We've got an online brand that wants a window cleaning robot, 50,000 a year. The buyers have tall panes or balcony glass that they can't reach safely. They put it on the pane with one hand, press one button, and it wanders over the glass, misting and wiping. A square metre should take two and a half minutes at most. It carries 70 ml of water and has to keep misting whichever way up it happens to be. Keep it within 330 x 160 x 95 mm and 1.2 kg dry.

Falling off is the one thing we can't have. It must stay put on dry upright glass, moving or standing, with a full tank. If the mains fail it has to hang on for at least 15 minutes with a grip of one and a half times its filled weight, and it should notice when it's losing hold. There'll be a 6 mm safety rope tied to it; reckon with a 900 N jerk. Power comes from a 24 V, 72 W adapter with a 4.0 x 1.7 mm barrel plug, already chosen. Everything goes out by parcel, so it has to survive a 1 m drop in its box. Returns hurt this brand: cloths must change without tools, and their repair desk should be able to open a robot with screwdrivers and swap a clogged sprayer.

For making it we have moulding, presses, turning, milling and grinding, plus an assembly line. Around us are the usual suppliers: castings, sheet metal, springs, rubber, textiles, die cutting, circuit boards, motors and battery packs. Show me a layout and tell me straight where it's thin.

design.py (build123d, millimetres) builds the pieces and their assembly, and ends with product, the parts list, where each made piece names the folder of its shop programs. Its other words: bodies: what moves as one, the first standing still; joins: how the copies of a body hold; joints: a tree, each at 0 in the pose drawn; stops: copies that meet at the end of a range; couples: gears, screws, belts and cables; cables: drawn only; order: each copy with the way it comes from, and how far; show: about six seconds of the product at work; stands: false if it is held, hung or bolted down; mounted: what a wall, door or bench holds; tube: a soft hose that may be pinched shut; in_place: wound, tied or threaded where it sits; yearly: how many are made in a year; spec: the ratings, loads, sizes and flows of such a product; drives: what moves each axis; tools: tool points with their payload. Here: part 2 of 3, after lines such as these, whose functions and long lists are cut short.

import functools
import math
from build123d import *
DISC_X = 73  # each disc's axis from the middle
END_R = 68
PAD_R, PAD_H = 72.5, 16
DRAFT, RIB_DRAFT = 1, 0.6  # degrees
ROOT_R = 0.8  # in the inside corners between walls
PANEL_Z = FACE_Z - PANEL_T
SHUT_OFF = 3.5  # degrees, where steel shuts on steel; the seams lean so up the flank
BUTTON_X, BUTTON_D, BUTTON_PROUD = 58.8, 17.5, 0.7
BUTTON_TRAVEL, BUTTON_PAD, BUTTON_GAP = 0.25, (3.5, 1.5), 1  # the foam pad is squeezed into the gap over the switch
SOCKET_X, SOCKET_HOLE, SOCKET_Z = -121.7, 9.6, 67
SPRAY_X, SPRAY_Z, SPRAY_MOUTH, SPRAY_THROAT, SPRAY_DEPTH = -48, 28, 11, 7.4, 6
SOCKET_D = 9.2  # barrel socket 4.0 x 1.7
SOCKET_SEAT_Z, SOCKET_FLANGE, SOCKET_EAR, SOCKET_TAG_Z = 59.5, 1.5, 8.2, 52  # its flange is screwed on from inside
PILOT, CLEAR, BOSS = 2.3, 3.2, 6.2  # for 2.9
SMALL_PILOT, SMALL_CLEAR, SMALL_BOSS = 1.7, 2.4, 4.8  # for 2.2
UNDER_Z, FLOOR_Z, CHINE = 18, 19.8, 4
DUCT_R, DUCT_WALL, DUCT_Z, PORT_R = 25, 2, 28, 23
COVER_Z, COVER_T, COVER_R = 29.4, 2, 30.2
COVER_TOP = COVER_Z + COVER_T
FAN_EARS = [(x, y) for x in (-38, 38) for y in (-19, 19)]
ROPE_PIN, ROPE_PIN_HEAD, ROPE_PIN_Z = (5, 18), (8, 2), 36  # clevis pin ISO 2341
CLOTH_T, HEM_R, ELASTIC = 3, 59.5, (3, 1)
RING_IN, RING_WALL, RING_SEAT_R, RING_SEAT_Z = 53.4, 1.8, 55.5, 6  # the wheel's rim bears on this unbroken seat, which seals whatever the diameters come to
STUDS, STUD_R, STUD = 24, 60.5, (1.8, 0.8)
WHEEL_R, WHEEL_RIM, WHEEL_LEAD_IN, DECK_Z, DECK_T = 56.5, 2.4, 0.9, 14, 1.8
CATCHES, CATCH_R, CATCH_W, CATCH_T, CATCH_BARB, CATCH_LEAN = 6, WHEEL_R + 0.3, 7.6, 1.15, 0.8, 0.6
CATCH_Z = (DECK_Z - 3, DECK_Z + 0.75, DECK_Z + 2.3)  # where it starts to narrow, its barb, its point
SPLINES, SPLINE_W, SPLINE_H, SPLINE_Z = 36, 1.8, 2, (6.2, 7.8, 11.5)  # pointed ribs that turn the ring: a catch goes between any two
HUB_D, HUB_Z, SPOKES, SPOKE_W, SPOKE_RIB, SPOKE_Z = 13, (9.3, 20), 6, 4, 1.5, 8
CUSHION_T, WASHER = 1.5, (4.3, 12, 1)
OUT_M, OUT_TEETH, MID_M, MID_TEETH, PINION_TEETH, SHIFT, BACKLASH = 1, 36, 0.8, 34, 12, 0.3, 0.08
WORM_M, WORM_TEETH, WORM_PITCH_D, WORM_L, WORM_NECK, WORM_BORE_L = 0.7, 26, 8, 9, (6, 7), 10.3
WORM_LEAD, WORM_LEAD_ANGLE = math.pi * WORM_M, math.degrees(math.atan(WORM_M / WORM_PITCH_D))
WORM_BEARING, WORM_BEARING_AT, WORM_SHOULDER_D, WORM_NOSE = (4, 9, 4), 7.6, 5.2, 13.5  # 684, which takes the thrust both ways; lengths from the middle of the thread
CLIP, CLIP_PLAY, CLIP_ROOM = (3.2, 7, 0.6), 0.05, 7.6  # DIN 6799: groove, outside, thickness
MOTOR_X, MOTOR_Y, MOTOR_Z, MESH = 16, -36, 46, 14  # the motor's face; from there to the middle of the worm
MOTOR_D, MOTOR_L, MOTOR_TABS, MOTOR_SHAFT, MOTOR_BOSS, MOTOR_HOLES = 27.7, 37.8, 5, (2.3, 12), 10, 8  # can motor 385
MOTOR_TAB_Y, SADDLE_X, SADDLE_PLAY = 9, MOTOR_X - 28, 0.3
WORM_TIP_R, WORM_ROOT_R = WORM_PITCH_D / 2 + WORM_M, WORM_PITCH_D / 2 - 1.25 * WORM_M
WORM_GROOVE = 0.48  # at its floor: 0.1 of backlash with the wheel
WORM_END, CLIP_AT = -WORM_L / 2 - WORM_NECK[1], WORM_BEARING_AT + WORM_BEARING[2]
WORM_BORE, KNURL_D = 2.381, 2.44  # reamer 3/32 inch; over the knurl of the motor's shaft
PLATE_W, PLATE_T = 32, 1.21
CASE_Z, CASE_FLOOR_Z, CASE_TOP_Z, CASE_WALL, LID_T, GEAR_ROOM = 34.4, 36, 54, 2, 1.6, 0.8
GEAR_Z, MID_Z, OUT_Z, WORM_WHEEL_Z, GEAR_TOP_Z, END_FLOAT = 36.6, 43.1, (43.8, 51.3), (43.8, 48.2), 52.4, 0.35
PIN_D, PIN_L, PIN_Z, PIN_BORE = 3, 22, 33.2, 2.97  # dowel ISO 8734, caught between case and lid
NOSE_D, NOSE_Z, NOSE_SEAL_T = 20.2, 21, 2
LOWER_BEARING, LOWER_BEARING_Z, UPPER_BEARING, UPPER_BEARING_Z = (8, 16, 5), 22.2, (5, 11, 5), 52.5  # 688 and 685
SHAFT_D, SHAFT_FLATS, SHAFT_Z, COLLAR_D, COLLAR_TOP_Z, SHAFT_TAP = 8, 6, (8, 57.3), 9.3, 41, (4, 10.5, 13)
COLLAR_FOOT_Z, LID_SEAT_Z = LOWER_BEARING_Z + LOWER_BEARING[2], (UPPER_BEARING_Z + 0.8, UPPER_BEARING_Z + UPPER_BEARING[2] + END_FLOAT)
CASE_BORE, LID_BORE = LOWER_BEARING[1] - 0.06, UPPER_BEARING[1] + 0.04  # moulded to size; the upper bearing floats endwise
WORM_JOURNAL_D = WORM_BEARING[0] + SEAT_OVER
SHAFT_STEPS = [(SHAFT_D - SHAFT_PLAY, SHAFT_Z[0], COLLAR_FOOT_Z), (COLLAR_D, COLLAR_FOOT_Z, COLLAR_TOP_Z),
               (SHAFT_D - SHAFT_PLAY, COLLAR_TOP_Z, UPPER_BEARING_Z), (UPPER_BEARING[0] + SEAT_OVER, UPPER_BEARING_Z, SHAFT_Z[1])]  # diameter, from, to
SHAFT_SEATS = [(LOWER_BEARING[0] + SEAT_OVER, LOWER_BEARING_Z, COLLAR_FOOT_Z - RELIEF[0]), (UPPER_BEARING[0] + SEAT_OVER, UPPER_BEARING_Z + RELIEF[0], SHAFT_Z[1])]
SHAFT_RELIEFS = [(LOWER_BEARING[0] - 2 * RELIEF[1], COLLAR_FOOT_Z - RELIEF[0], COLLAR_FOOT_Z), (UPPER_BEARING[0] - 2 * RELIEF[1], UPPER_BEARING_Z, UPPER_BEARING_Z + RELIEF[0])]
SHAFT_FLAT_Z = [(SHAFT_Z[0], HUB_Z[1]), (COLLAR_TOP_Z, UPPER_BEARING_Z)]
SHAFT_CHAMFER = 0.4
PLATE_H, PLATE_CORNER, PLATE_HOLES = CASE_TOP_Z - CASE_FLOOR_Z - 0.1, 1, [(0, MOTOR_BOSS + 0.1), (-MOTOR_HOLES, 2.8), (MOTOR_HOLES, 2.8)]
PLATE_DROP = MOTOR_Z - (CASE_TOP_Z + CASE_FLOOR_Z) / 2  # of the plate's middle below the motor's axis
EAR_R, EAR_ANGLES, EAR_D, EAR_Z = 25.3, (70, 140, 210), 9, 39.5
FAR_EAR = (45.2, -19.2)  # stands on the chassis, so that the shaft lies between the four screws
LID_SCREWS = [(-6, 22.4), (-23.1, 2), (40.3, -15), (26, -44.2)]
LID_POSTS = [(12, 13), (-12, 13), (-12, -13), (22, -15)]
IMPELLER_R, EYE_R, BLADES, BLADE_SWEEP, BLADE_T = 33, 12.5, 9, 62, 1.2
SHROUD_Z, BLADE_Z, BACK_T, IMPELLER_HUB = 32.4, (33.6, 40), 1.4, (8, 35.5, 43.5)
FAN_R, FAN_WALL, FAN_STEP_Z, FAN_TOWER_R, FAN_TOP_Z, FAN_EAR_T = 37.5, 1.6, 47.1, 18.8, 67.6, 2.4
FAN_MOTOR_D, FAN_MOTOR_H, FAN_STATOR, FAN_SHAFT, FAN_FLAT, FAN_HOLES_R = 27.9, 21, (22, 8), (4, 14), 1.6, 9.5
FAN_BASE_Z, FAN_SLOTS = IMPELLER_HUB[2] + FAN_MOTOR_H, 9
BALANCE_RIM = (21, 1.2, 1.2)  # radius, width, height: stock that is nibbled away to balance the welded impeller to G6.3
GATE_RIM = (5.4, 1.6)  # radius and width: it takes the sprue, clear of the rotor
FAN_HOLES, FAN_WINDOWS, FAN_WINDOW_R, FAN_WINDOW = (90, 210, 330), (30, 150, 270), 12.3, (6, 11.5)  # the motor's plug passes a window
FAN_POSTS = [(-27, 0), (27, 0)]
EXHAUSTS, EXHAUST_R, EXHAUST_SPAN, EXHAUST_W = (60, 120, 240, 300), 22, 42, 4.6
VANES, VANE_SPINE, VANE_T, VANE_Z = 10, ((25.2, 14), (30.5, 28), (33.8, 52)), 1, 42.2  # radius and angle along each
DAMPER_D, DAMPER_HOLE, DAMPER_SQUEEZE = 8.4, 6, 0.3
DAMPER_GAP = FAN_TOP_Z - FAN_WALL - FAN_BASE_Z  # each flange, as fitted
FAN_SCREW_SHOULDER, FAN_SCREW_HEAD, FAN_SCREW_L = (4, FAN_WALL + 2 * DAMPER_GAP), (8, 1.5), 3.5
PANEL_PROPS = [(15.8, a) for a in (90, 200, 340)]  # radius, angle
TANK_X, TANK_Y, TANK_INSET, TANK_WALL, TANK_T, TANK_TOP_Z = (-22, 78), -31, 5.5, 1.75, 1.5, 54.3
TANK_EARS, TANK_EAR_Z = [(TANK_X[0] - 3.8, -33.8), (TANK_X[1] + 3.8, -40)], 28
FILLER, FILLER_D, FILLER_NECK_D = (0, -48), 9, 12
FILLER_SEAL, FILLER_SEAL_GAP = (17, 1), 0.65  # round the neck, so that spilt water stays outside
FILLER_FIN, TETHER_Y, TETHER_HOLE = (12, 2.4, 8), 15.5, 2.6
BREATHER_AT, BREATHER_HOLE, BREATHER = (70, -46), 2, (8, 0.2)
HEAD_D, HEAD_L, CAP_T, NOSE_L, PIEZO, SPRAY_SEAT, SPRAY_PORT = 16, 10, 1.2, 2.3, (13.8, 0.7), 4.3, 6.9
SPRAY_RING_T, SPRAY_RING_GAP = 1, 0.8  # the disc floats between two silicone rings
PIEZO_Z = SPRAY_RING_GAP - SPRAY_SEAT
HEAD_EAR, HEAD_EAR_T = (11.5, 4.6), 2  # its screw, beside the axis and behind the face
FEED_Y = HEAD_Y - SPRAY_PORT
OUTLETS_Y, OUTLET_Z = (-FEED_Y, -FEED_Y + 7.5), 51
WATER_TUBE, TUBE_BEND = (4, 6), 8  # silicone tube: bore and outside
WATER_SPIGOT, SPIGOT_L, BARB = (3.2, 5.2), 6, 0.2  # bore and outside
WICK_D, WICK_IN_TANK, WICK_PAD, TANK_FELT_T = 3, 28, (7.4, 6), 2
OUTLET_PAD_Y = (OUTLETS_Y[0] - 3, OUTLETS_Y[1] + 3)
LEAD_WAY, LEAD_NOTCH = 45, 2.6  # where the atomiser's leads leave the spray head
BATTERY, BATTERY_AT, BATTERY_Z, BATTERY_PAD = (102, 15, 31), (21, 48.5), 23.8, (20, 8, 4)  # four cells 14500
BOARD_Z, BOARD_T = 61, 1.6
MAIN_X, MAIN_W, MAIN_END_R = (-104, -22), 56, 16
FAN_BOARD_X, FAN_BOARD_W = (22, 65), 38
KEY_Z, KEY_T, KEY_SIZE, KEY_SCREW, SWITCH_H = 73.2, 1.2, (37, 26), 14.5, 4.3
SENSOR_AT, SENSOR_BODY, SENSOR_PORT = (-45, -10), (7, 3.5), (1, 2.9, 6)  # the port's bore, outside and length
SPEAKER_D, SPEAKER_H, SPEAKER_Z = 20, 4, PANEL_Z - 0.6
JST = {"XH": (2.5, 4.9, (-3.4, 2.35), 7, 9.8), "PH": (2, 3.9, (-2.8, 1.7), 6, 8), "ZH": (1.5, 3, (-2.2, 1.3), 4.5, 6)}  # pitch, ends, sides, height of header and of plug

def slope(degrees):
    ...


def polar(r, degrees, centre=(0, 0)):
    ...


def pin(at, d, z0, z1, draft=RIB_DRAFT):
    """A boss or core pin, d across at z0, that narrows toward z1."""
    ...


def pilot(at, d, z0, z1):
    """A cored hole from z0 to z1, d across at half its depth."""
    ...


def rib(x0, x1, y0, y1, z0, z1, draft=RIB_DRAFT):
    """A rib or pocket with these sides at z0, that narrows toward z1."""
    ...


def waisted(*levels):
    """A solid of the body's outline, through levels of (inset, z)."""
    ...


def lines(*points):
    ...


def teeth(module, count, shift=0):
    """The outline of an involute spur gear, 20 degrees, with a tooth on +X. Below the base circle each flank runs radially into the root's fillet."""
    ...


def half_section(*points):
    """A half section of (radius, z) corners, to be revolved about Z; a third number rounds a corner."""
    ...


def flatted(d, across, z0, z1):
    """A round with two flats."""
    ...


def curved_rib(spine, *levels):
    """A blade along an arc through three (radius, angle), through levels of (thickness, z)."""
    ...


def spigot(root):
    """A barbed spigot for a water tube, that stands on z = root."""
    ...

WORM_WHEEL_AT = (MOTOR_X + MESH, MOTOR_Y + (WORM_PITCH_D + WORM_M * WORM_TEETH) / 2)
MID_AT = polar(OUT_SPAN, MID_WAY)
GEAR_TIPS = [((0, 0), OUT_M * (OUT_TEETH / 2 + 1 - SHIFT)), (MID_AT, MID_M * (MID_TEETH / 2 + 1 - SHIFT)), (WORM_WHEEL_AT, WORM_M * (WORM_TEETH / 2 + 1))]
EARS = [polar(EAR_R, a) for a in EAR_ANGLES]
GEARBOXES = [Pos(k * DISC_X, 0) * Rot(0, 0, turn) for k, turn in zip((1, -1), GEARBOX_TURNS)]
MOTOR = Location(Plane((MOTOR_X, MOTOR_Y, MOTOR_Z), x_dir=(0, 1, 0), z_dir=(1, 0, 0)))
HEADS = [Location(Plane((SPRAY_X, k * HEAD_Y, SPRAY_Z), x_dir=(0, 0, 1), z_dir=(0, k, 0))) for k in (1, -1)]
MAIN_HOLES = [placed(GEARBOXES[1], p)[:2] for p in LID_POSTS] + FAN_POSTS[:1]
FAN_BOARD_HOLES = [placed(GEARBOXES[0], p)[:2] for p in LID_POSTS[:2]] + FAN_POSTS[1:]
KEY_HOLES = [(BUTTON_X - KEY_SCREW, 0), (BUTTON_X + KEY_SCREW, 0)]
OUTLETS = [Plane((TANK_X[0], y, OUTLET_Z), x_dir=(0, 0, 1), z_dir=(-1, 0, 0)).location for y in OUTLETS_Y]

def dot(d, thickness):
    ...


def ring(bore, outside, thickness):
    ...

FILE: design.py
def make_wheel():
    under, (point, full, top), inner = DECK_Z - DECK_T, SPLINE_Z, WHEEL_R - WHEEL_RIM
    levels = ((SPLINE_H - 1, 0.3, point), (SPLINE_H, SPLINE_W, full), (SPLINE_H - 0.1, SPLINE_W - 0.1, top))
    spline = Solid.make_loft([Wire.make_polygon([(WHEEL_R - 1, -w / 2, z), (WHEEL_R + h, -w / 2, z), (WHEEL_R + h, w / 2, z), (WHEEL_R - 1, w / 2, z)]) for h, w, z in levels], ruled=True)
    with BuildSketch(Plane.YZ.offset(HUB_D / 2 - 1)) as foot:  # rounds each rib into the deck
        with Locations((0, under)):
            Rectangle(SPOKE_RIB + 2 * ROOT_R, ROOT_R, align=(Align.CENTER, Align.MAX))
        with Locations([(k * (SPOKE_RIB / 2 + ROOT_R - 0.02), under - ROOT_R) for k in (1, -1)]):
            Circle(ROOT_R, mode=Mode.SUBTRACT)
    root = Solid.extrude(foot.sketch.faces().sort_by(SortBy.AREA)[-1], (WHEEL_R - 0.5 - HUB_D / 2, 0, 0))
    with BuildPart() as wheel:
        revolve(half_section((PORT_R - 1, under), (PORT_R - 1, DECK_Z), (WHEEL_R - 0.07, DECK_Z), (WHEEL_R, full), (WHEEL_R - WHEEL_LEAD_IN, RING_SEAT_Z), (inner, RING_SEAT_Z), (inner - 0.1, under, 0.8)), Axis.Z)
        add([pin((0, 0), HUB_D, under, z) for z in HUB_Z])
        with PolarLocations(0, SPOKES, 30):  # air passes between the spokes, which run on as ribs
            add(rib(HUB_D / 2 - 1, PORT_R, -SPOKE_W / 2, SPOKE_W / 2, under, DECK_Z, 0))
            add(rib(HUB_D / 2 - 1, WHEEL_R - 1.5, -SPOKE_RIB / 2, SPOKE_RIB / 2, under, HUB_Z[0] + 0.3))
            add(rib(HUB_D / 2 + 2, WHEEL_R - 1.5, -SPOKE_RIB / 2, SPOKE_RIB / 2, under, SPOKE_Z))
            add(root)
        with PolarLocations(0, SPLINES, 180 / SPLINES):
            add(spline)
        add(flatted(SHAFT_D + 0.1, SHAFT_FLATS + 0.1, *HUB_Z), mode=Mode.SUBTRACT)
        add(pin((0, 0), SHAFT_FLATS + 1, HUB_Z[1], HUB_Z[1] - 0.6, 45), mode=Mode.SUBTRACT)  # lead-in at the flats
    return wheel.part


def barb_window(z0, z1):
    """Under a catch's barb, between the seat and the arm. Its free sides lean, since the mould shuts there."""
    (waist, barb, _), lean = CATCH_Z, slope(SHUT_OFF)
    half, inner, outer = CATCH_W / 2 + 0.05 + (waist - z0) * lean, WHEEL_R - CATCH_BARB - 0.05 - (barb - z0) * lean, CATCH_R + CATCH_LEAN + (CLOTH_T + RING_WALL - z0) * lean
    return rib(RING_IN - 2, CATCH_R + 2, -half, half, z0, z1, SHUT_OFF) & (pin((0, 0), 2 * outer, z0, z1, SHUT_OFF) - pin((0, 0), 2 * inner, z0, z1, -SHUT_OFF))


def make_cloth_ring():
    mid, r = PAD_H / 2, PAD_H / 2 - CLOTH_T
    core, floor = PAD_R - mid, CLOTH_T + RING_WALL
    with BuildPart() as hoop:
        with BuildSketch(Plane.XZ):
            with BuildLine():
                top = polar(r, 55, (core, mid))
                Polyline(top, (top[0] - 0.9, top[1]), (top[0] - 1, floor + 1.5), (core, floor), (RING_SEAT_R, floor), (RING_SEAT_R, RING_SEAT_Z), (RING_IN, RING_SEAT_Z), (RING_IN + 0.07, CLOTH_T), (core, CLOTH_T))
                ThreePointArc((core, CLOTH_T), (core + r, mid), top)
            make_face()
        revolve(axis=Axis.Z)
        (waist, barb, point), tip, half = CATCH_Z, WHEEL_R - CATCH_BARB, CATCH_W / 2
        arm = half_section((CATCH_R + CATCH_LEAN, floor), (CATCH_R + CATCH_LEAN + CATCH_T, floor), (CATCH_R + CATCH_T - 0.1, point), (CATCH_R + 0.55, point),
                           (tip, barb + 0.1), (tip, barb - 0.05), (CATCH_R, barb - 0.05 - CATCH_R + tip))  # both ramps let go
        flank = [(half + 0.07, floor), (half, waist), (half - 1.2, barb - 1), (0.3, point)]  # pointed, to find its way between the wheel's ribs
        outline = Face(Wire.make_polygon([(RING_IN, y, z) for y, z in flank + [(-y, z) for y, z in flank[::-1]]]))
        catch = Solid.revolve(arm.rotate(Axis.Z, -10), 20, Axis.Z) & Solid.extrude(outline, (10, 0, 0))
        with PolarLocations(0, CATCHES):
            add(barb_window(CLOTH_T, RING_SEAT_Z), mode=Mode.SUBTRACT)
            add(catch)
        with PolarLocations(STUD_R, STUDS):  # bite into the cloth, and turn it
            add(pin((0, 0), STUD[0], CLOTH_T, CLOTH_T - STUD[1], 20))
    return hoop.part


def make_cloth():
    mid = PAD_H / 2
    core = PAD_R - mid
    with BuildPart() as cloth:
        with BuildSketch(Plane.XZ):
            with BuildLine():
                Polyline((core, CLOTH_T), (0, CLOTH_T), (0, 0), (core, 0))
                ThreePointArc((core, 0), (PAD_R, mid), (core, PAD_H))
                Line((core, PAD_H), (HEM_R, PAD_H))
                RadiusArc((HEM_R, PAD_H), (HEM_R + CLOTH_T, PAD_H - CLOTH_T), -CLOTH_T)  # the hem
                Line((HEM_R + CLOTH_T, PAD_H - CLOTH_T), (core, PAD_H - CLOTH_T))
                ThreePointArc((core, PAD_H - CLOTH_T), (PAD_R - CLOTH_T, mid), (core, CLOTH_T))
            make_face()
        revolve(axis=Axis.Z)
    return cloth.part


# Gearbox


def gear_walls(grow, z0, z1, draft=RIB_DRAFT):
    """The room round gears and worm, grown by this much at z0."""
    half = WORM_PITCH_D / 2 + WORM_M + 1 + grow
    return [pin(at, 2 * (r + GEAR_ROOM + grow), z0, z1, draft) for at, r in GEAR_TIPS] + [rib(MOTOR_X + 1, MOTOR_X + MESH + WORM_L / 2 + 1.1 + grow, MOTOR_Y - half, MOTOR_Y + 12, z0, z1, draft)]


def plate_block(z0, z1, draft=RIB_DRAFT):
    return rib(MOTOR_X - 1.8, MOTOR_X + 6, MOTOR_Y - PLATE_W / 2 - 1.9, MOTOR_Y + PLATE_W / 2 + 3, z0, z1, draft)


def bearing_block(z0, z1, draft=RIB_DRAFT):
    half = WORM_BEARING[1] / 2 + 2
    return rib(MOTOR_X + MESH + WORM_L / 2, MOTOR_X + MESH + WORM_NOSE + 1.85, MOTOR_Y - half, MOTOR_Y + half, z0, z1, draft)


def trough(d, start, end):
    """A seat about the worm's axis that is open toward the lid; start and end count from the middle of the thread."""
    return MOTOR * pin((0, 0), d, MESH + start, MESH + end, 0) + rib(MOTOR_X + MESH + start, MOTOR_X + MESH + end, MOTOR_Y - d / 2, MOTOR_Y + d / 2, MOTOR_Z, CASE_TOP_Z + 1, -RIB_DRAFT)


def motor_gap(z0, z1):
    return rib(0, MOTOR_X, MOTOR_Y - MOTOR_D / 2 - 0.05, MOTOR_Y + MOTOR_D / 2 + 0.05, z0, z1, -RIB_DRAFT)


def make_gear_case():
    outside, face, ears = LOWER_BEARING[1], MOTOR_X + PLATE_T + 0.05, EARS + [FAR_EAR]
    with BuildPart() as case:
        add(gear_walls(CASE_WALL + 0.1, CASE_Z, CASE_TOP_Z, DRAFT) + [plate_block(CASE_Z, CASE_TOP_Z), bearing_block(CASE_Z, CASE_TOP_Z)])
        add([pin(at, SMALL_BOSS, CASE_Z, CASE_TOP_Z) for at in LID_SCREWS] + [pin(at, EAR_D, CASE_Z, EAR_Z + 2) for at in ears])
        add([room.fillet(ROOT_R, room.edges().group_by(Axis.Z)[0]) for room in gear_walls(0, CASE_FLOOR_Z, CASE_TOP_Z + 1, -DRAFT)], mode=Mode.SUBTRACT)
        add([rib(MOTOR_X + 0.5, MOTOR_X + 4.2, MOTOR_Y - MOTOR_D / 2, MOTOR_Y, CASE_FLOOR_Z, CASE_TOP_Z + 1, -RIB_DRAFT),  # room for the motor's screws
             rib(MOTOR_X - 0.05, MOTOR_X + 9, MOTOR_Y + 4, MOTOR_Y + PLATE_W / 2 + 5, CASE_FLOOR_Z, CASE_TOP_Z + 1, -RIB_DRAFT),
             rib(MOTOR_X - 0.05, face, MOTOR_Y - PLATE_W / 2 - 0.05, MOTOR_Y + 6, CASE_FLOOR_Z, CASE_TOP_Z + 1, -RIB_DRAFT),  # slot for its plate
             motor_gap(CASE_Z - 1, CASE_TOP_Z + 1)], mode=Mode.SUBTRACT)
        add(rib(face, face + 1.4, MOTOR_Y - MOTOR_D / 2 - 1, MOTOR_Y + 13, CASE_FLOOR_Z, CASE_FLOOR_Z + 1.5))
        add([trough(WORM_BEARING[1] + 0.04, WORM_BEARING_AT - 0.03, CLIP_AT + 0.03), trough(CLIP_ROOM, WORM_L / 2, WORM_NOSE + 0.4)], mode=Mode.SUBTRACT)  # the worm's bearing lies between two shoulders
        add(rib(MOTOR_X + MESH + WORM_BEARING_AT - 0.3, MOTOR_X + MESH + WORM_NOSE + 0.2, MOTOR_Y - 4.5, MOTOR_Y + 4, CASE_Z, MOTOR_Z - WORM_BEARING[1] / 2 - 1.6), mode=Mode.SUBTRACT)  # cored under it
        add(pin((0, 0), NOSE_D, CASE_Z, NOSE_Z))
        fillet(case.edges(Select.LAST).group_by(Axis.Z)[-1], ROOT_R)
        revolve(half_section((0, NOSE_Z), (outside / 2 - 1.25, NOSE_Z), (outside / 2 - 1.2, LOWER_BEARING_Z), (CASE_BORE / 2, LOWER_BEARING_Z), (CASE_BORE / 2, COLLAR_FOOT_Z), (outside / 2 + 0.2, COLLAR_FOOT_Z + 0.8),
                        (outside / 2 + 0.35, CASE_FLOOR_Z), (0, CASE_FLOOR_Z)), Axis.Z, mode=Mode.SUBTRACT)
        for at in (MID_AT, WORM_WHEEL_AT):
            add([pin(at, 2 * PIN_D, CASE_Z, PIN_Z - 1.2), pin(at, 2 * PIN_D, CASE_FLOOR_Z, GEAR_Z)])
            add([pin(at, PIN_BORE, GEAR_Z, PIN_Z, 0), pin(at, PIN_D + 0.6, GEAR_Z, GEAR_Z - 0.4, 40)], mode=Mode.SUBTRACT)
        add([pin(at, BOSS + 0.2, CASE_Z, EAR_Z) for at in ears] + [pin(at, CLEAR, EAR_Z + 2, EAR_Z - 1, 0) for at in ears], mode=Mode.SUBTRACT)  # each ear sits over its boss
        add([pilot(at, SMALL_PILOT, CASE_TOP_Z, CASE_TOP_Z - 7) for at in LID_SCREWS] + [pin(at, 2.2, CASE_Z, CASE_TOP_Z - 8.4) for at in LID_SCREWS], mode=Mode.SUBTRACT)
    return case.part


def make_gear_lid():
    outside, (mouth, seat) = UPPER_BEARING[1], LID_SEAT_Z
    top, face = CASE_TOP_Z + LID_T, MOTOR_X + PLATE_T + 0.05
    with BuildPart() as lid:
        add(gear_walls(CASE_WALL - 0.2, CASE_TOP_Z, top, 0) + [plate_block(CASE_TOP_Z, top, 0), bearing_block(CASE_TOP_Z, top, 0)] + [pin(at, SMALL_BOSS + 0.2, CASE_TOP_Z, top, 0) for at in LID_SCREWS])
        add(motor_gap(CASE_TOP_Z - 1, top + 1), mode=Mode.SUBTRACT)
        add(rib(face, face + 1.4, MOTOR_Y - 13, MOTOR_Y + 13, CASE_TOP_Z, CASE_TOP_Z - 1.5))  # holds the motor plate's upper edge
        middle = MOTOR_X + MESH + WORM_BEARING_AT + WORM_BEARING[2] / 2
        add(rib(middle - 0.8, middle + 0.8, MOTOR_Y - 3, MOTOR_Y + 3, CASE_TOP_Z, MOTOR_Z + 3) - MOTOR * pin((0, 0), WORM_BEARING[1], 0, 2 * MESH, 0))  # holds the worm's bearing down
        add([pin((0, 0), outside + 3.4, top, seat + 1.8), pin((0, 0), outside + 3.4, CASE_TOP_Z, UPPER_BEARING_Z + 0.3)])
        revolve(half_section((0, UPPER_BEARING_Z), (outside / 2 + 0.5, UPPER_BEARING_Z), (LID_BORE / 2, mouth), (LID_BORE / 2, seat), (outside / 2 - 0.9, seat),
                        (outside / 2 - 0.9, seat + 0.5), (0, seat + 0.5)), Axis.Z, mode=Mode.SUBTRACT)
        for at in (MID_AT, WORM_WHEEL_AT):
            foot, end = GEAR_TOP_Z + END_FLOAT, PIN_Z + PIN_L + END_FLOAT
            add([pin(at, 2 * PIN_D, CASE_TOP_Z, foot), pin(at, 2 * PIN_D, top, end + 1.3)])
            add([pin(at, PIN_D + 0.1, foot, end, 0), pin(at, PIN_D + 0.7, foot, foot + 0.4, 40)], mode=Mode.SUBTRACT)
        add([pin(at, SMALL_BOSS, top, BOARD_Z) for at in LID_POSTS])
        add([pilot(at, SMALL_PILOT, BOARD_Z, top - 0.3) for at in LID_POSTS] + [pin(at, SMALL_CLEAR, top, CASE_TOP_Z, 0) for at in LID_SCREWS], mode=Mode.SUBTRACT)
    return lid.part


def recess(r0, r1, z0, z1):
    """A ring-shaped pocket that leaves a gear its web."""
    return half_section((r0, z0), (r1, z0), (r1 - 0.2, z1), (r0 + 0.2, z1))


def make_output_gear():
    with BuildPart() as gear:
        extrude(teeth(OUT_M, OUT_TEETH, -SHIFT).moved(Pos(0, 0, OUT_Z[0])), OUT_Z[1] - OUT_Z[0], dir=(0, 0, 1))
        add([pin((0, 0), HUB_D, OUT_Z[0], COLLAR_TOP_Z), pin((0, 0), HUB_D, OUT_Z[1], UPPER_BEARING_Z - END_FLOAT)])
        for z, way in zip(OUT_Z, (1, -1)):
            revolve(recess(HUB_D / 2, OUT_M * (OUT_TEETH / 2 - 3.8), z, z + way * 2.6), Axis.Z, mode=Mode.SUBTRACT)
        add(flatted(SHAFT_D + 0.05, SHAFT_FLATS + 0.1, COLLAR_TOP_Z, UPPER_BEARING_Z), mode=Mode.SUBTRACT)
    return gear.part


def make_middle_gear():
    with BuildPart() as gear:
        extrude(teeth(MID_M, MID_TEETH, -SHIFT).moved(Pos(0, 0, GEAR_Z)), MID_Z - GEAR_Z, dir=(0, 0, 1))
        extrude(teeth(OUT_M, PINION_TEETH, SHIFT).moved(Pos(0, 0, MID_Z)), OUT_Z[1] - MID_Z, dir=(0, 0, 1))
        add(pin((0, 0), 2 * PIN_D, OUT_Z[1], GEAR_TOP_Z))
        revolve(recess(PIN_D + 0.5, MID_M * (MID_TEETH / 2 - 3.8), GEAR_Z, MID_Z - 2), Axis.Z, mode=Mode.SUBTRACT)
        add(pin((0, 0), PIN_D + 0.2, GEAR_Z, GEAR_TOP_Z, 0), mode=Mode.SUBTRACT)
    return gear.part

def make_worm_wheel():
    width = WORM_WHEEL_Z[1] - WORM_WHEEL_Z[0]
    twist = math.degrees(width * slope(WORM_LEAD_ANGLE) / (WORM_M * WORM_TEETH / 2))
    with BuildPart() as gear:  # the wheel's teeth are right-handed, at the worm's lead angle
        extrude(teeth(MID_M, PINION_TEETH, SHIFT).moved(Pos(0, 0, GEAR_Z)), WORM_WHEEL_Z[0] - GEAR_Z, dir=(0, 0, 1))
        add(Solid.extrude_linear_with_rotation(Pos(0, 0, WORM_WHEEL_Z[0]) * Rot(0, 0, -twist / 2) * teeth(WORM_M, WORM_TEETH), (0, 0, WORM_WHEEL_Z[0]), (0, 0, width), twist))
        add(pin((0, 0), 2 * PIN_D, WORM_WHEEL_Z[1], GEAR_TOP_Z))
        revolve(recess(PIN_D, WORM_M * (WORM_TEETH / 2 - 3.7), WORM_WHEEL_Z[1], WORM_WHEEL_Z[0] + 2.2), Axis.Z, mode=Mode.SUBTRACT)
        add(pin((0, 0), PIN_D + 0.2, GEAR_Z, GEAR_TOP_Z, 0), mode=Mode.SUBTRACT)
    return gear.part


def make_worm():
    """Right-handed, one start; its origin is the middle of the thread, where the groove passes +X."""
    out = WORM_TIP_R + 0.2
    mouth, neck_r = WORM_GROOVE / 2 + (out - WORM_ROOT_R) * slope(20), WORM_NECK[0] / 2
    groove = half_section((WORM_ROOT_R, -WORM_GROOVE / 2), (out, -mouth), (out, mouth), (WORM_ROOT_R, WORM_GROOVE / 2))
    turn = Solid.sweep(groove, Wire([Edge.make_helix(WORM_LEAD, WORM_LEAD, WORM_PITCH_D / 2)]), is_frenet=True)
    with BuildPart() as worm:
        revolve(half_section((0, WORM_L / 2), (WORM_TIP_R - 1, WORM_L / 2), (WORM_TIP_R, WORM_L / 2 - 1), (WORM_TIP_R, -WORM_L / 2 + 1), (neck_r, -WORM_L / 2 - WORM_TIP_R + neck_r + 1),
                        (neck_r, WORM_END + 0.3), (neck_r - 0.3, WORM_END), (WORM_BORE / 2 + 0.3, WORM_END), (WORM_BORE / 2, WORM_END + 0.3), (WORM_BORE / 2, WORM_END + WORM_BORE_L),
                        (0, WORM_END + WORM_BORE_L + 0.6)), Axis.Z)
        for k in range(-3, 3):
            add(Pos(0, 0, k * WORM_LEAD) * turn, mode=Mode.SUBTRACT)
        shoulder, journal, clip, behind = WORM_SHOULDER_D / 2, WORM_JOURNAL_D / 2, CLIP[0] / 2, CLIP_AT + CLIP[2] + CLIP_PLAY
        revolve(half_section((0, WORM_L / 2), (shoulder, WORM_L / 2), (shoulder, WORM_BEARING_AT), (journal, WORM_BEARING_AT), (journal, CLIP_AT), (clip, CLIP_AT), (clip, behind), (journal, behind),
                             (journal, WORM_NOSE - 0.3), (journal - 0.3, WORM_NOSE), (0, WORM_NOSE)), Axis.Z)
    return worm.part


def make_output_shaft():
    thread, full, drilled = SHAFT_TAP
    with BuildPart() as shaft:
        add([pin((0, 0), d, z0, z1, 0) for d, z0, z1 in SHAFT_STEPS + SHAFT_SEATS[:1]])
        rims = shaft.edges().filter_by(GeomType.CIRCLE)
        chamfer([e for e in rims for d, z in ((SHAFT_D, SHAFT_Z[0]), (SHAFT_D, UPPER_BEARING_Z), (UPPER_BEARING[0], SHAFT_Z[1])) if abs(e.radius - d / 2) + abs(e.arc_center.Z - z) < 0.1], SHAFT_CHAMFER)
        add([Pos(0, 0, z0) * ring(d, COLLAR_D + 1, z1 - z0) for d, z0, z1 in SHAFT_RELIEFS], mode=Mode.SUBTRACT)
        add([rib(-COLLAR_D, COLLAR_D, k * SHAFT_FLATS / 2, k * COLLAR_D, z0, z1, 0) for z0, z1 in SHAFT_FLAT_Z for k in (1, -1)], mode=Mode.SUBTRACT)
        z = SHAFT_Z[0]
        revolve(half_section((0, z), (thread / 2, z), (thread / 2, z + full), (1.65, z + full), (1.65, z + drilled), (0, z + drilled + 1)), Axis.Z, mode=Mode.SUBTRACT)  # M4
    return shaft.part


def make_motor_plate():
    with BuildPart() as plate:
        with BuildSketch():
            with Locations((0, -PLATE_DROP)):
                RectangleRounded(PLATE_W, PLATE_H, PLATE_CORNER)
            for x, d in PLATE_HOLES:
                with Locations((x, 0)):
                    Circle(d / 2, mode=Mode.SUBTRACT)
        extrude(amount=PLATE_T)
    return plate.part


# Fan


def make_fan_housing():
    step, roof = FAN_STEP_Z - FAN_WALL, FAN_TOP_Z - FAN_WALL
    with BuildPart() as housing:
        revolve(half_section((FAN_R, COVER_TOP), (FAN_R - 0.3, FAN_STEP_Z, 2), (FAN_TOWER_R, FAN_STEP_Z, 0.6), (FAN_TOWER_R - 0.35, FAN_TOP_Z, 2),
                        (3, FAN_TOP_Z), (3, roof), (FAN_TOWER_R - FAN_WALL - 0.35, roof, 0.5), (FAN_TOWER_R - FAN_WALL, step, 2), (FAN_R - FAN_WALL - 0.25, step, 0.5), (FAN_R - FAN_WALL, COVER_TOP)), Axis.Z)
        with BuildSketch(Plane.XY.offset(COVER_TOP)):
            for at in FAN_EARS:
                SlotCenterPoint((0.9 * at[0], 0.9 * at[1]), at, 7.5)
            Circle(FAN_R - 0.8, mode=Mode.SUBTRACT)
            with Locations(FAN_EARS):
                Circle(CLEAR / 2, mode=Mode.SUBTRACT)
        extrude(amount=FAN_EAR_T)
        with PolarLocations(0, VANES):  # take the swirl out of the air on its way in to the exhaust, and turn it into pressure
            add(curved_rib(VANE_SPINE, (VANE_T + 0.1, step + 0.5), (VANE_T, VANE_Z)))
        add([pin(polar(*at), 3.2, FAN_TOP_Z - 1, PANEL_Z - 0.5) for at in PANEL_PROPS])  # back the panel round its grille against a hand
        with BuildSketch(Plane.XY.offset(step)):  # exhaust, which rises between the boards to the slots in the grip's flanks
            for mid in EXHAUSTS:
                SlotArc(Edge.make_three_point_arc(*[polar(EXHAUST_R, mid + k * EXHAUST_SPAN / 2) for k in (-1, 0, 1)]), EXHAUST_W)
        extrude(amount=FAN_WALL, mode=Mode.SUBTRACT)
        with BuildSketch(Plane.XY.offset(roof - 1)):  # the motor's dampers, its cooling air and its leads
            with PolarLocations(FAN_HOLES_R, len(FAN_HOLES), FAN_HOLES[0]):
                Circle(DAMPER_HOLE / 2)
            with PolarLocations(FAN_WINDOW_R, len(FAN_WINDOWS), FAN_WINDOWS[0]):
                RectangleRounded(*FAN_WINDOW, 1.5)
        extrude(amount=FAN_WALL + 1, mode=Mode.SUBTRACT)
        add([pin(at, SMALL_BOSS + 0.2, FAN_STEP_Z, BOARD_Z) for at in FAN_POSTS])
        add([pilot(at, SMALL_PILOT, BOARD_Z, BOARD_Z - 6.5) for at in FAN_POSTS] + [pin(at, 2.4, step, BOARD_Z - 8) for at in FAN_POSTS], mode=Mode.SUBTRACT)
    return housing.part


def make_impeller():
    hub_d, hub_z0, hub_z1 = IMPELLER_HUB
    def blade(thick, z):
        spine = ((EYE_R + 1.3, 0), ((EYE_R + IMPELLER_R) / 2, 0.58 * BLADE_SWEEP), (IMPELLER_R - 0.1, BLADE_SWEEP))
        a, b = ([(*polar(r, turn + way * math.degrees(thick / r) * 0.85), z) for r, turn in spine] for way in (1, -1))
        return Wire([Edge.make_three_point_arc(*a), *lines(a[2], b[2]), Edge.make_three_point_arc(*b[::-1]), *lines(b[0], a[0])])
    with BuildPart() as impeller:
        add(pin((0, 0), 2 * IMPELLER_R, BLADE_Z[1], BLADE_Z[1] + BACK_T, 0))
        add([pin((0, 0), hub_d + 0.6, BLADE_Z[1], hub_z0, 5), pin((0, 0), hub_d, BLADE_Z[1] + BACK_T, hub_z1)])
        back = BLADE_Z[1] + BACK_T
        for r, wide, high in (BALANCE_RIM, (*GATE_RIM, hub_z1 - back)):
            revolve(half_section((r, back), (r + wide, back), (r + wide - 0.05, back + high), (r + 0.05, back + high)), Axis.Z)
        root = [blade(BLADE_T + 0.2 + 2 * ROOT_R * (1 + across), BLADE_Z[1] - ROOT_R * (1 - up)) for across, up in (polar(1, a) for a in (180, 150, 120, 90))]
        with PolarLocations(0, BLADES):  # curved backward, and rounded into the back plate
            add(Solid.make_loft([blade(BLADE_T, BLADE_Z[0]), *root], ruled=True))
        add([pin((0, 0), FAN_SHAFT[0] - 0.04, hub_z1, hub_z0, 0) & rib(-hub_d, FAN_FLAT + 0.05, -hub_d, hub_d, hub_z0, hub_z1, 0), pin((0, 0), FAN_SHAFT[0] + 0.7, hub_z1, hub_z1 - 0.5, 45)], mode=Mode.SUBTRACT)
    return impeller.part


def make_impeller_shroud():
    with BuildPart() as shroud:  # its lip runs in the chamber cover's inlet; the bead centres the blades for welding, without play
        revolve(half_section((EYE_R, COVER_Z + 0.3), (EYE_R + 1.1, COVER_Z + 0.3), (EYE_R + 1.2, SHROUD_Z, 0.6), (IMPELLER_R, SHROUD_Z), (IMPELLER_R, BLADE_Z[0]), (EYE_R + 1.26, BLADE_Z[0]),
                        (EYE_R + 1.1, BLADE_Z[0] + 0.6), (EYE_R + 0.1, BLADE_Z[0] + 0.6)), Axis.Z)
    return shroud.part


def make_fan_damper():
    """A grommet about the middle of the housing's roof. The screw's shoulder sets its squeeze, and nothing hard joins motor and housing."""
    bore, neck, r, groove = FAN_SCREW_SHOULDER[0] / 2, DAMPER_HOLE / 2, DAMPER_D / 2, FAN_WALL / 2
    end = groove + DAMPER_GAP + DAMPER_SQUEEZE
    with BuildPart() as damper:
        revolve(half_section((bore, -end), (r, -end, 0.6), (r, -groove), (neck, -groove), (neck, groove), (r, groove), (r, end, 0.6), (bore, end)), Axis.Z)
    return damper.part


# Water


def tank_shape(inset, z0, z1, draft, corner=0):
    """The tank's plan, between the side wall, the chamber cover and the fan, at this inset at z0."""
    lean = abs(z1 - z0) * slope(draft)
    shape = (waisted((TANK_INSET + inset, z0), (TANK_INSET + inset + lean, z1)) & rib(TANK_X[0] + inset, TANK_X[1] - inset, TANK_Y - inset, -80, z0, z1, draft)) - pin((0, 0), 2 * (FAN_R + 1 + inset), z0, z1, -draft)
    corners = [edge for edge in shape.edges() if abs((edge @ 1 - edge @ 0).Z) > 1 and not TANK_X[1] - 30 < (edge @ 0).X < TANK_X[1] - 5]  # between these, two arcs meet smoothly
    return shape.solid().fillet(corner, corners) if corner else shape


def tank_room():
    room = tank_shape(TANK_WALL, FLOOR_Z + TANK_T, TANK_TOP_Z + 1, -RIB_DRAFT, ROOT_R + 0.2)
    return room.fillet(ROOT_R, room.edges().group_by(Axis.Z)[0])


def outlet_pad(start, z0):
    """What lies under the tank's outlets from x = start on. Its sides lean, since the mould shuts there."""
    (left, right), lean = OUTLET_PAD_Y, (OUTLET_Z - z0) * slope(SHUT_OFF)
    return Solid.extrude(Face(Wire.make_polygon([(start, left - lean, z0), (start, right + lean, z0), (start, right, OUTLET_Z), (start, left, OUTLET_Z)])), (TANK_X[0] + 0.8 - start, 0, 0))


def make_tank():
    with BuildPart() as tank:  # 70 ml
        add(tank_shape(0, FLOOR_Z, TANK_TOP_Z, RIB_DRAFT))
        add([pin(at, EAR_D, FLOOR_Z, TANK_EAR_Z + 2) for at in TANK_EARS] + [pin(FILLER, FILLER_NECK_D, FLOOR_Z, UNDER_Z)])
        with BuildSketch(Plane.XZ):  # leans outward, so that the mould parts through the barbs
            Polygon((TANK_X[0] + 1, FLOOR_Z), (TANK_X[0] + 1, OUTLET_Z), (TANK_X[0] - 0.35, OUTLET_Z), (TANK_X[0], FLOOR_Z), align=None)
        add(extrude(amount=END_R, both=True, mode=Mode.PRIVATE) & outlet_pad(TANK_X[0] - 1, FLOOR_Z))
        add([at * spigot(0) for at in OUTLETS])
        add(tank_room(), mode=Mode.SUBTRACT)
        add([at * pilot((0, 0), WATER_SPIGOT[0], SPIGOT_L, -3) for at in OUTLETS] + [pin(FILLER, FILLER_D + 0.05, UNDER_Z, FLOOR_Z + TANK_T + 1)], mode=Mode.SUBTRACT)
        add([pin(at, BOSS + 0.3, FLOOR_Z, TANK_EAR_Z) for at in TANK_EARS] + [pin(at, CLEAR, TANK_EAR_Z + 2, TANK_EAR_Z - 1, 0) for at in TANK_EARS], mode=Mode.SUBTRACT)
    return tank.part


def make_tank_lid():
    with BuildPart() as lid:
        add(tank_shape(0.4, TANK_TOP_Z, TANK_TOP_Z + TANK_T, 0))
        add(tank_shape(TANK_WALL - 0.2, TANK_TOP_Z, TANK_TOP_Z - 1.5, 2, ROOT_R + 0.2) - tank_shape(TANK_WALL + 0.9, TANK_TOP_Z, TANK_TOP_Z - 1.5, -2))  # locates it for welding
        add(pin(BREATHER_AT, BREATHER_HOLE, TANK_TOP_Z, TANK_TOP_Z + TANK_T, 0), mode=Mode.SUBTRACT)  # lets air in as the water goes
    return lid.part


def make_tank_felt():
    with BuildPart() as felt:  # lines the lid, so that it stands in the water however the robot lies on the pane
        add(tank_shape(TANK_WALL + 1.3, 0, TANK_FELT_T, 0))
        add(pin(BREATHER_AT, 3 * BREATHER_HOLE, 0, TANK_FELT_T, 0), mode=Mode.SUBTRACT)
    return felt.part


def make_filler_seal():
    return ring(FILLER_NECK_D, *FILLER_SEAL)


def make_filler_plug():
    r, inner, face, (wide, thick, high), peg = FILLER_D / 2, FLOOR_Z + TANK_T, UNDER_Z - 1.5, FILLER_FIN, TETHER_HOLE / 2
    with BuildPart() as plug:
        revolve(half_section((0, face), (r + 3, face), (r + 3, UNDER_Z), (r + 0.35, UNDER_Z), (r + 0.35, inner + 0.1), (r + 0.6, inner + 0.4), (r - 0.4, inner + 2), (r - 1.6, inner + 2),
                        (r - 1.8, UNDER_Z), (0, UNDER_Z)), Axis.Z)
        with BuildSketch(Plane.XY.offset(face)):  # a fin for finger and thumb, in the free corner between the pads
            SlotOverall(wide, thick)
        extrude(amount=-high)
        with BuildSketch(Plane.XY.offset(UNDER_Z - 1)):  # tether, with a barbed peg in the chassis
            SlotArc(Edge.make_three_point_arc((r, r), (r + 3, TETHER_Y - r), (0, TETHER_Y)), 2.4)
            with Locations((0, TETHER_Y)):
                Circle(peg + 1.5)
        extrude(amount=1)
        add(Pos(0, TETHER_Y) * Solid.revolve(half_section((0, UNDER_Z), (peg + 0.1, UNDER_Z), (peg + 0.1, FLOOR_Z), (peg + 0.5, FLOOR_Z + 0.2), (peg - 0.5, FLOOR_Z + 2.5), (0, FLOOR_Z + 2.5)), 360, Axis.Z))
    return plug.part


def lead_notch():
    """For the atomiser's leads, on its dry side."""
    return Rot(0, 0, LEAD_WAY) * rib(PIEZO[0] / 2 - 2, HEAD_D, -LEAD_NOTCH / 2, LEAD_NOTCH / 2, -CAP_T, PIEZO_Z + PIEZO[1], 0)


def make_spray_holder():
    """About the nozzle's axis, the mist going to +Z; the feed comes from +X."""
    r, seat, feed = HEAD_D / 2, PIEZO[0] / 2 + 0.1, Plane((0, 0, -SPRAY_PORT), x_dir=(0, 0, 1), z_dir=(1, 0, 0)).location
    with BuildPart() as holder:
        revolve(half_section((0, -HEAD_L), (r - 0.1, -HEAD_L), (r, -SPRAY_PORT), (r - 0.06, -CAP_T), (seat, -CAP_T), (seat, -SPRAY_SEAT), (5.4, -SPRAY_SEAT), (5.3, -HEAD_L + 1.2), (0, -HEAD_L + 1.2)), Axis.Z)
        add(feed * spigot(r))
        (beside, behind), across = HEAD_EAR, Plane.YZ.location
        add(rib(0, HEAD_EAR_T, -beside - 3, 1 - r, -SPRAY_PORT - 1.5, -CAP_T - 0.4, 0))  # one screw clocks and holds the head, so that a furred one can be changed
        add(across * pin((-beside, -behind), SMALL_CLEAR, 0, HEAD_EAR_T, 0), mode=Mode.SUBTRACT)
        add(feed * pin((0, 0), WATER_SPIGOT[0], 4, r + SPIGOT_L, 0), mode=Mode.SUBTRACT)
        add(lead_notch(), mode=Mode.SUBTRACT)
    return holder.part


def make_spray_cap():
    r, nose, press = HEAD_D / 2, SPRAY_THROAT / 2 - 0.1, PIEZO_Z + PIEZO[1] + SPRAY_RING_GAP
    with BuildPart() as cap:
        revolve(half_section((1.5, -CAP_T), (5.6, -CAP_T), (5.7, press), (PIEZO[0] / 2 - 0.1, press), (PIEZO[0] / 2, -CAP_T), (r, -CAP_T), (r, 0), (nose, 0), (nose - 0.05, NOSE_L - 0.5), (nose - 0.5, NOSE_L),
                        (2, NOSE_L)), Axis.Z)
        add(lead_notch(), mode=Mode.SUBTRACT)
    return cap.part


def make_spray_gasket():
    return ring(PIEZO[0] - 6, PIEZO[0], SPRAY_RING_T)


def make_spray_cushion():
    with BuildPart() as cushion:  # on the disc's dry side, open for its leads
        with BuildSketch():
            Circle(PIEZO[0] / 2)
            Circle(PIEZO[0] / 2 - 1.8, mode=Mode.SUBTRACT)
            Rectangle(HEAD_D, LEAD_NOTCH, align=(Align.MIN, Align.CENTER), mode=Mode.SUBTRACT)
        extrude(amount=SPRAY_RING_T)
    return cushion.part


def make_wick_pad():
    return dot(*WICK_PAD)


def make_battery_pad():
    with BuildPart() as pad:
        with BuildSketch():
            RectangleRounded(*BATTERY_PAD[:2], 2)
        extrude(amount=BATTERY_PAD[2])
    return pad.part


# Boards


def make_main_board():
    with BuildPart() as board:
        with BuildSketch() as outline:
            with Locations((sum(MAIN_X) / 2, 0)):
                Rectangle(MAIN_X[1] - MAIN_X[0], MAIN_W)
            fillet(outline.vertices().group_by(Axis.X)[0], MAIN_END_R)
            fillet(outline.vertices().group_by(Axis.X)[-1], 2)
            with Locations(MAIN_HOLES):
                Circle(SMALL_CLEAR / 2, mode=Mode.SUBTRACT)
        extrude(amount=BOARD_T)
    return board.part


def make_fan_board():
    with BuildPart() as board:
        with BuildSketch():
            with Locations((sum(FAN_BOARD_X) / 2, 0)):
                RectangleRounded(FAN_BOARD_X[1] - FAN_BOARD_X[0], FAN_BOARD_W, 2)
            with Locations(FAN_BOARD_HOLES):
                Circle(SMALL_CLEAR / 2, mode=Mode.SUBTRACT)
        extrude(amount=BOARD_T)
    return board.part


def make_button_board():
    with BuildPart() as board:
        with BuildSketch():
            with Locations((BUTTON_X, 0)):
                RectangleRounded(*KEY_SIZE, 3)
            with Locations(KEY_HOLES):
                Circle(SMALL_CLEAR / 2, mode=Mode.SUBTRACT)
        extrude(amount=KEY_T)
    return board.part


# Bought parts


def screw(d, length, head_d, head_h, point):
    """Pan head with a cross recess; the shank points to -Z."""
    with BuildPart() as part:
        revolve(half_section((0, -length), (0.1 * d if point else 0.38 * d, -length), (d / 2, -length + (0.8 * d if point else 0.12 * d)), (d / 2, 0), (head_d / 2, 0), (head_d / 2, head_h), (0, head_h)), Axis.Z)
        fillet(part.edges().group_by(Axis.Z)[-1], 0.5 * head_h)
        with PolarLocations(0, 2, 0, 180):
            add(rib(-0.5 * d, 0.5 * d, -0.1 * d, 0.1 * d, head_h, 0.4 * head_h, 2), mode=Mode.SUBTRACT)
    return part.part


def make_long_screw():
    return screw(2.9, 13, 5.5, 2.4, True)


def make_housing_screw():
    return screw(2.9, 9.5, 5.5, 2.4, True)


def make_small_screw():
    return screw(2.2, 6.5, 4.2, 1.8, True)


def make_wheel_screw():
    return screw(4, 10, 8, 3.1, False)


def make_motor_screw():
    return screw(2.5, 4, 5, 2.1, False)


def make_fan_screw():
    """Its shoulder bears on z = 0."""
    (d, long), (head, high) = FAN_SCREW_SHOULDER, FAN_SCREW_HEAD
    with BuildPart() as part:
        revolve(half_section((0, -FAN_SCREW_L), (1.15, -FAN_SCREW_L), (1.5, 0.35 - FAN_SCREW_L), (1.5, 0), (d / 2, 0), (d / 2, long), (head / 2, long), (head / 2, long + high, 0.6), (0, long + high)), Axis.Z)
        with PolarLocations(0, 2, 0, 180):
            add(rib(-1.5, 1.5, -0.3, 0.3, long + high, long, 2), mode=Mode.SUBTRACT)
    return part.part


def make_wheel_washer():
    return ring(*WASHER)


def make_gear_pin():
    with BuildPart() as dowel:
        add(pin((0, 0), PIN_D, 0, PIN_L, 0))
        chamfer(dowel.edges().filter_by(GeomType.CIRCLE), 0.15)
    return dowel.part


def make_rope_pin():
    (d, length), (head, high) = ROPE_PIN, ROPE_PIN_HEAD
    with BuildPart() as clevis:
        revolve(half_section((0, -length), (d / 2 - 0.4, -length), (d / 2, 1 - length), (d / 2, 0), (head / 2, 0), (head / 2, high / 2), (head / 2 - high / 2, high), (0, high)), Axis.Z)
    return clevis.part


def make_breather():
    return dot(*BREATHER)


def bearing_ring(bearing, outer):
    bore, outside, width = bearing
    split = bore + (outside - bore) / 3
    return ring(split + 0.2, outside, width) if outer else ring(bore, split - 0.1, width)


def make_lower_bearing_inner():
    return bearing_ring(LOWER_BEARING, False)


def make_lower_bearing_outer():
    return bearing_ring(LOWER_BEARING, True)


def make_upper_bearing_inner():
    return bearing_ring(UPPER_BEARING, False)


def make_upper_bearing_outer():
    return bearing_ring(UPPER_BEARING, True)


def make_worm_bearing_inner():
    return bearing_ring(WORM_BEARING, False)


def make_worm_bearing_outer():
    with BuildPart() as outer:
        add(bearing_ring(WORM_BEARING, True))
        add([pin((0, 0), CLIP[1] + 0.4, z, z + way * 0.3, 0) for z, way in ((0, 1), (WORM_BEARING[2], -1))], mode=Mode.SUBTRACT)  # its shields lie back
    return outer.part


def make_worm_clip():
    groove, outside, thickness = CLIP
    with BuildPart() as clip:
        with BuildSketch():
            Circle(outside / 2)
            Circle(groove / 2, mode=Mode.SUBTRACT)
            Rectangle(outside, 0.85 * groove, align=(Align.MIN, Align.CENTER), mode=Mode.SUBTRACT)
        extrude(amount=thickness)
    return clip.part


def make_cloth_elastic():
    return ring(2 * (HEM_R + CLOTH_T), 2 * (HEM_R + CLOTH_T + ELASTIC[0]), ELASTIC[1])


def make_drive_motor():
    with BuildPart() as motor:
        add(pin((0, 0), MOTOR_D, 0, -MOTOR_L + 5.5, 0))
        fillet(motor.edges().group_by(Axis.Z)[-1], 0.9)
        add([pin((0, 0), MOTOR_D - 1, -MOTOR_L + 5.5, -MOTOR_L, 0), pin((0, 0), MOTOR_BOSS, 0, 2, 0), pin((0, 0), MOTOR_BOSS, -MOTOR_L, -MOTOR_L - 2.5, 0)])
        add([rib(x - 0.2, x + 0.2, -1.4, 1.4, -MOTOR_L, -MOTOR_L - MOTOR_TABS, 0) for x in (MOTOR_TAB_Y, -MOTOR_TAB_Y)])  # terminals
        add([pin((0, 0), MOTOR_SHAFT[0] + 0.04, 2, -MOTOR_L, 0)] + [pin((x, 0), 2.5, 0, -3.5, 0) for x in (MOTOR_HOLES, -MOTOR_HOLES)], mode=Mode.SUBTRACT)
    return motor.part


def make_drive_motor_shaft():
    with BuildPart() as shaft:
        add([pin((0, 0), MOTOR_SHAFT[0], -MOTOR_L + 0.1, MOTOR_SHAFT[1], 0), pin((0, 0), KNURL_D, MESH + WORM_END, MOTOR_SHAFT[1], 0)])  # knurled for the worm
        chamfer(shaft.edges().group_by(Axis.Z)[-1], 0.2)
    return shaft.part


def make_fan_motor_base():
    """The mounting face lies on z = 0, the shaft points to +Z."""
    with BuildPart() as base:
        with BuildSketch():
            Circle(12.8)
            with Locations([polar(FAN_WINDOW_R, -a) for a in FAN_WINDOWS]):
                Circle(4.5, mode=Mode.SUBTRACT)
            with Locations([polar(FAN_HOLES_R, -a) for a in FAN_HOLES]):
                Circle(1.5, mode=Mode.SUBTRACT)
        extrude(amount=4)
        add(pin((0, 0), 9, 0, FAN_MOTOR_H - 3, 0))  # carries the stator and two ball bearings
        add(pin((0, 0), FAN_SHAFT[0] + 0.06, 0, FAN_MOTOR_H, 0), mode=Mode.SUBTRACT)
    return base.part


def make_fan_motor_stator():
    d, stack = FAN_STATOR
    mid = (FAN_MOTOR_H + 2) / 2
    with BuildPart() as stator:
        add([pin((0, 0), d, mid - stack / 2, mid + stack / 2, 0), pin((0, 0), d - 2, mid - stack / 2 - 2.5, mid + stack / 2 + 2.5, 0)])
        add(pin((0, 0), 9, 0, FAN_MOTOR_H, 0), mode=Mode.SUBTRACT)
        with PolarLocations(d * 0.42, FAN_SLOTS):  # between the coils
            Box(d * 0.3, 0.9, 3 * FAN_MOTOR_H, mode=Mode.SUBTRACT)
    return stator.part


def make_fan_motor_rotor():
    r, bore = FAN_MOTOR_D / 2, FAN_STATOR[0] / 2 + 0.25
    with BuildPart() as bell:
        revolve(half_section((0, 0.5), (FAN_SHAFT[0] / 2, 0.5), (FAN_SHAFT[0] / 2, FAN_MOTOR_H - 2.5), (bore, FAN_MOTOR_H - 2.5), (bore, 5.5), (r, 5.5), (r, FAN_MOTOR_H - 1.6), (r - 0.6, FAN_MOTOR_H - 1), (4.5, FAN_MOTOR_H - 1),
                        (4.5, FAN_MOTOR_H), (FAN_SHAFT[0] / 2, FAN_MOTOR_H), (FAN_SHAFT[0] / 2, FAN_MOTOR_H + FAN_SHAFT[1] - 0.3), (FAN_SHAFT[0] / 2 - 0.3, FAN_MOTOR_H + FAN_SHAFT[1]), (0, FAN_MOTOR_H + FAN_SHAFT[1])), Axis.Z)
        with PolarLocations(8, 6):
            add(pin((0, 0), 4.5, FAN_MOTOR_H - 3, FAN_MOTOR_H, 0), mode=Mode.SUBTRACT)
        add(rib(FAN_FLAT, r, -r, r, FAN_MOTOR_H, FAN_MOTOR_H + FAN_SHAFT[1], 0), mode=Mode.SUBTRACT)
    return bell.part


def make_impeller_nut():
    with BuildPart() as nut:
        with BuildSketch():
            RegularPolygon(3.5, 6, major_radius=False)
        extrude(amount=3.2)
        add(pin((0, 0), 6.6, 3.2, 5, 15))  # holds the nylon ring
        add(pin((0, 0), FAN_SHAFT[0], 0, 5, 0), mode=Mode.SUBTRACT)
    return nut.part


def make_atomiser():
    d, t = PIEZO
    with BuildPart() as disc:
        revolve(half_section((0.4, 0), (d / 2, 0), (d / 2, t), (3, t), (3, 0.2), (0.4, 0.2)), Axis.Z)
    return disc.part


def water_way(k):
    """The corners of the way from the spigot of spray head k to its outlet of the tank."""
    x, y, z = -FAN_R, (FEED_Y, -FEED_Y)[k], TANK_TOP_Z - 0.8
    between = [(SPRAY_X, y, OUTLET_Z)] if k else [(SPRAY_X, y, z), (x, 20, z), (x, OUTLETS_Y[1], OUTLET_Z)]
    return [(SPRAY_X, y, SPRAY_Z + HEAD_D / 2 + 0.5), *between, (TANK_X[0] - 0.5, OUTLETS_Y[1 - k], OUTLET_Z)]


def tube(points):
    bore, outside = WATER_TUBE
    with BuildPart() as hose:
        with BuildLine() as way:
            FilletPolyline(*points, radius=TUBE_BEND)
        with BuildSketch(Plane(points[0], z_dir=Vector(points[1]) - Vector(points[0]))):
            Circle(outside / 2)
            Circle(bore / 2, mode=Mode.SUBTRACT)
        sweep(path=way.line)
        for end, toward in (points[:2], points[:-3:-1]):  # each end is stretched over its spigot
            frame = Plane(end, z_dir=Vector(toward) - Vector(end)).location
            add(frame * (pin((0, 0), outside + 0.9, 0, SPIGOT_L, 0) - pin((0, 0), (bore + outside) / 2, 0, SPIGOT_L, 0)))
            add(frame * pin((0, 0), WATER_SPIGOT[1] - 0.04, 0, SPIGOT_L - 0.4, 0), mode=Mode.SUBTRACT)
    return hose.part


def wick(points):
    """It runs through a tube, from the pad behind the mesh to the felt in the tank."""
    start, end = (*points[0][:2], SPRAY_Z + WICK_PAD[0] / 2 - 0.4), (TANK_X[0] + WICK_IN_TANK, *points[-1][1:])
    with BuildPart() as cord:
        with BuildLine() as way:
            FilletPolyline(start, *points[1:-1], end, radius=TUBE_BEND)
        with BuildSketch(Plane(start)):
            Circle(WICK_D / 2)
        sweep(path=way.line)
    return cord.part


def make_long_water_tube():
    return tube(water_way(0))


def make_short_water_tube():
    return tube(water_way(1))


def make_long_wick():
    return wick(water_way(0))


def make_short_wick():
    return wick(water_way(1))


def make_pressure_sensor():
    (size, high), (bore, port, long) = SENSOR_BODY, SENSOR_PORT
    with BuildPart() as sensor:
        add([rib(-size / 2, size / 2, -size / 2, size / 2, 0, high, 0), pin((0, 0), port, high, high + long, 0)])
        add(pin((0, 0), bore, high + long, 1.5, 0), mode=Mode.SUBTRACT)
    return sensor.part


def make_battery():
    with BuildPart() as pack:  # two cells long and two high, with the protection board, in a sleeve
        Box(*BATTERY, align=(Align.CENTER, Align.CENTER, Align.MIN))
        fillet(pack.edges().filter_by(Axis.X).group_by(Axis.Z)[0], 5)
        fillet(pack.edges().filter_by(Axis.X).group_by(Axis.Z)[-1], 2)
    return pack.part


def make_speaker():
    r = SPEAKER_D / 2
    with BuildPart() as speaker:
        revolve(half_section((0, -0.7), (3.5, -1.3), (r - 1.6, -0.5), (r - 1.6, 0), (r, 0), (r, -1), (r - 1.9, -1), (r - 2.3, -2.5), (5, -2.5), (5, -SPEAKER_H), (0, -SPEAKER_H)), Axis.Z)
        add(rib(5.3, 7.3, -2, 2, -2.5, -3.2, 0))  # terminals
    return speaker.part

def make_dc_socket():
    """Its face lies on z = 0."""
    tags, seat = SOCKET_TAG_Z - SOCKET_Z, SOCKET_SEAT_Z - SOCKET_Z
    with BuildPart() as socket:
        with BuildSketch(Plane.XY.offset(seat)):
            SlotCenterToCenter(2 * SOCKET_EAR, 5.5, rotation=90)
            with Locations((0, SOCKET_EAR), (0, -SOCKET_EAR)):
                Circle(SMALL_CLEAR / 2, mode=Mode.SUBTRACT)
        extrude(amount=-SOCKET_FLANGE)
        add([pin((0, 0), SOCKET_D, 0, seat - SOCKET_FLANGE, 0), pin((0, 0), 6.5, seat, -11, 0)])
        revolve(half_section((0, 0), (0, -1), (0.7, -1), (0.85, -1.3), (0.85, -9), (2.1, -9), (2.1, 0)), Axis.Z, mode=Mode.SUBTRACT)
        add([rib(x - 0.2, x + 0.2, -1, 1, -11, tags - 1, 0) for x in (-1.5, 1.5)])
    return socket.part


def make_switch_body():
    with BuildPart() as body:
        add(rib(-3, 3, -3, 3, 0, 3.5, 0))
        add([rib(i * 3, i * 4.5, k * 1.9, k * 2.6, 0, 0.3, 0) for i in (1, -1) for k in (1, -1)])
        add(pin((0, 0), 3.6, 3.5, 2.5 - BUTTON_TRAVEL, 0), mode=Mode.SUBTRACT)
    return body.part


def make_switch_plunger():
    with BuildPart() as plunger:
        add(pin((0, 0), 3.5, 2.5, SWITCH_H, 0))
        chamfer(plunger.edges().group_by(Axis.Z)[-1], 0.15)
    return plunger.part


def plug_pins(series, ways):
    return [(k - (ways - 1) / 2) * JST[series][0] for k in range(ways)]


def header(series, ways):
    """JST header; its origin is the middle of the row of pins, on the board."""
    pitch, ends, (y0, y1), high, _ = JST[series]
    half = ((ways - 1) * pitch + ends) / 2
    with BuildPart() as part:
        add(rib(-half, half, y0, y1, 0, high, 0))
        add([rib(-half + 0.6, half - 0.6, y0 + 0.6, y1 - 0.6, 1.8, high, 0), rib(-0.7, 0.7, y0, y1 - 1, 1.8, high, 0)], mode=Mode.SUBTRACT)  # with its keyway
    return part.part


def plug(series, ways):
    pitch, ends, (y0, y1), _, top = JST[series]
    half = ((ways - 1) * pitch + ends) / 2
    with BuildPart() as part:
        add([rib(-half + 0.58, half - 0.58, y0 + 0.58, y1 - 0.58, 1.8, top, 0), rib(-0.6, 0.6, y0 + 0.1, 0, 2.5, top, 0), rib(-half, half, y0 + 0.6, y1 - 0.6, top - 0.8, top, 0)])
    return part.part


# Places. The robot stands upright on the pane, button end up, the glass at y = 0.
UPRIGHT = Location(Plane((0, 0, DISC_X + PAD_R), x_dir=(0, 0, 1), z_dir=(0, -1, 0)))
DOWN = Rot(180, 0, 0)
BOXES = [UPRIGHT * box for box in GEARBOXES]
MOTORS = [box * MOTOR for box in BOXES]
NOZZLES = [UPRIGHT * head for head in HEADS]
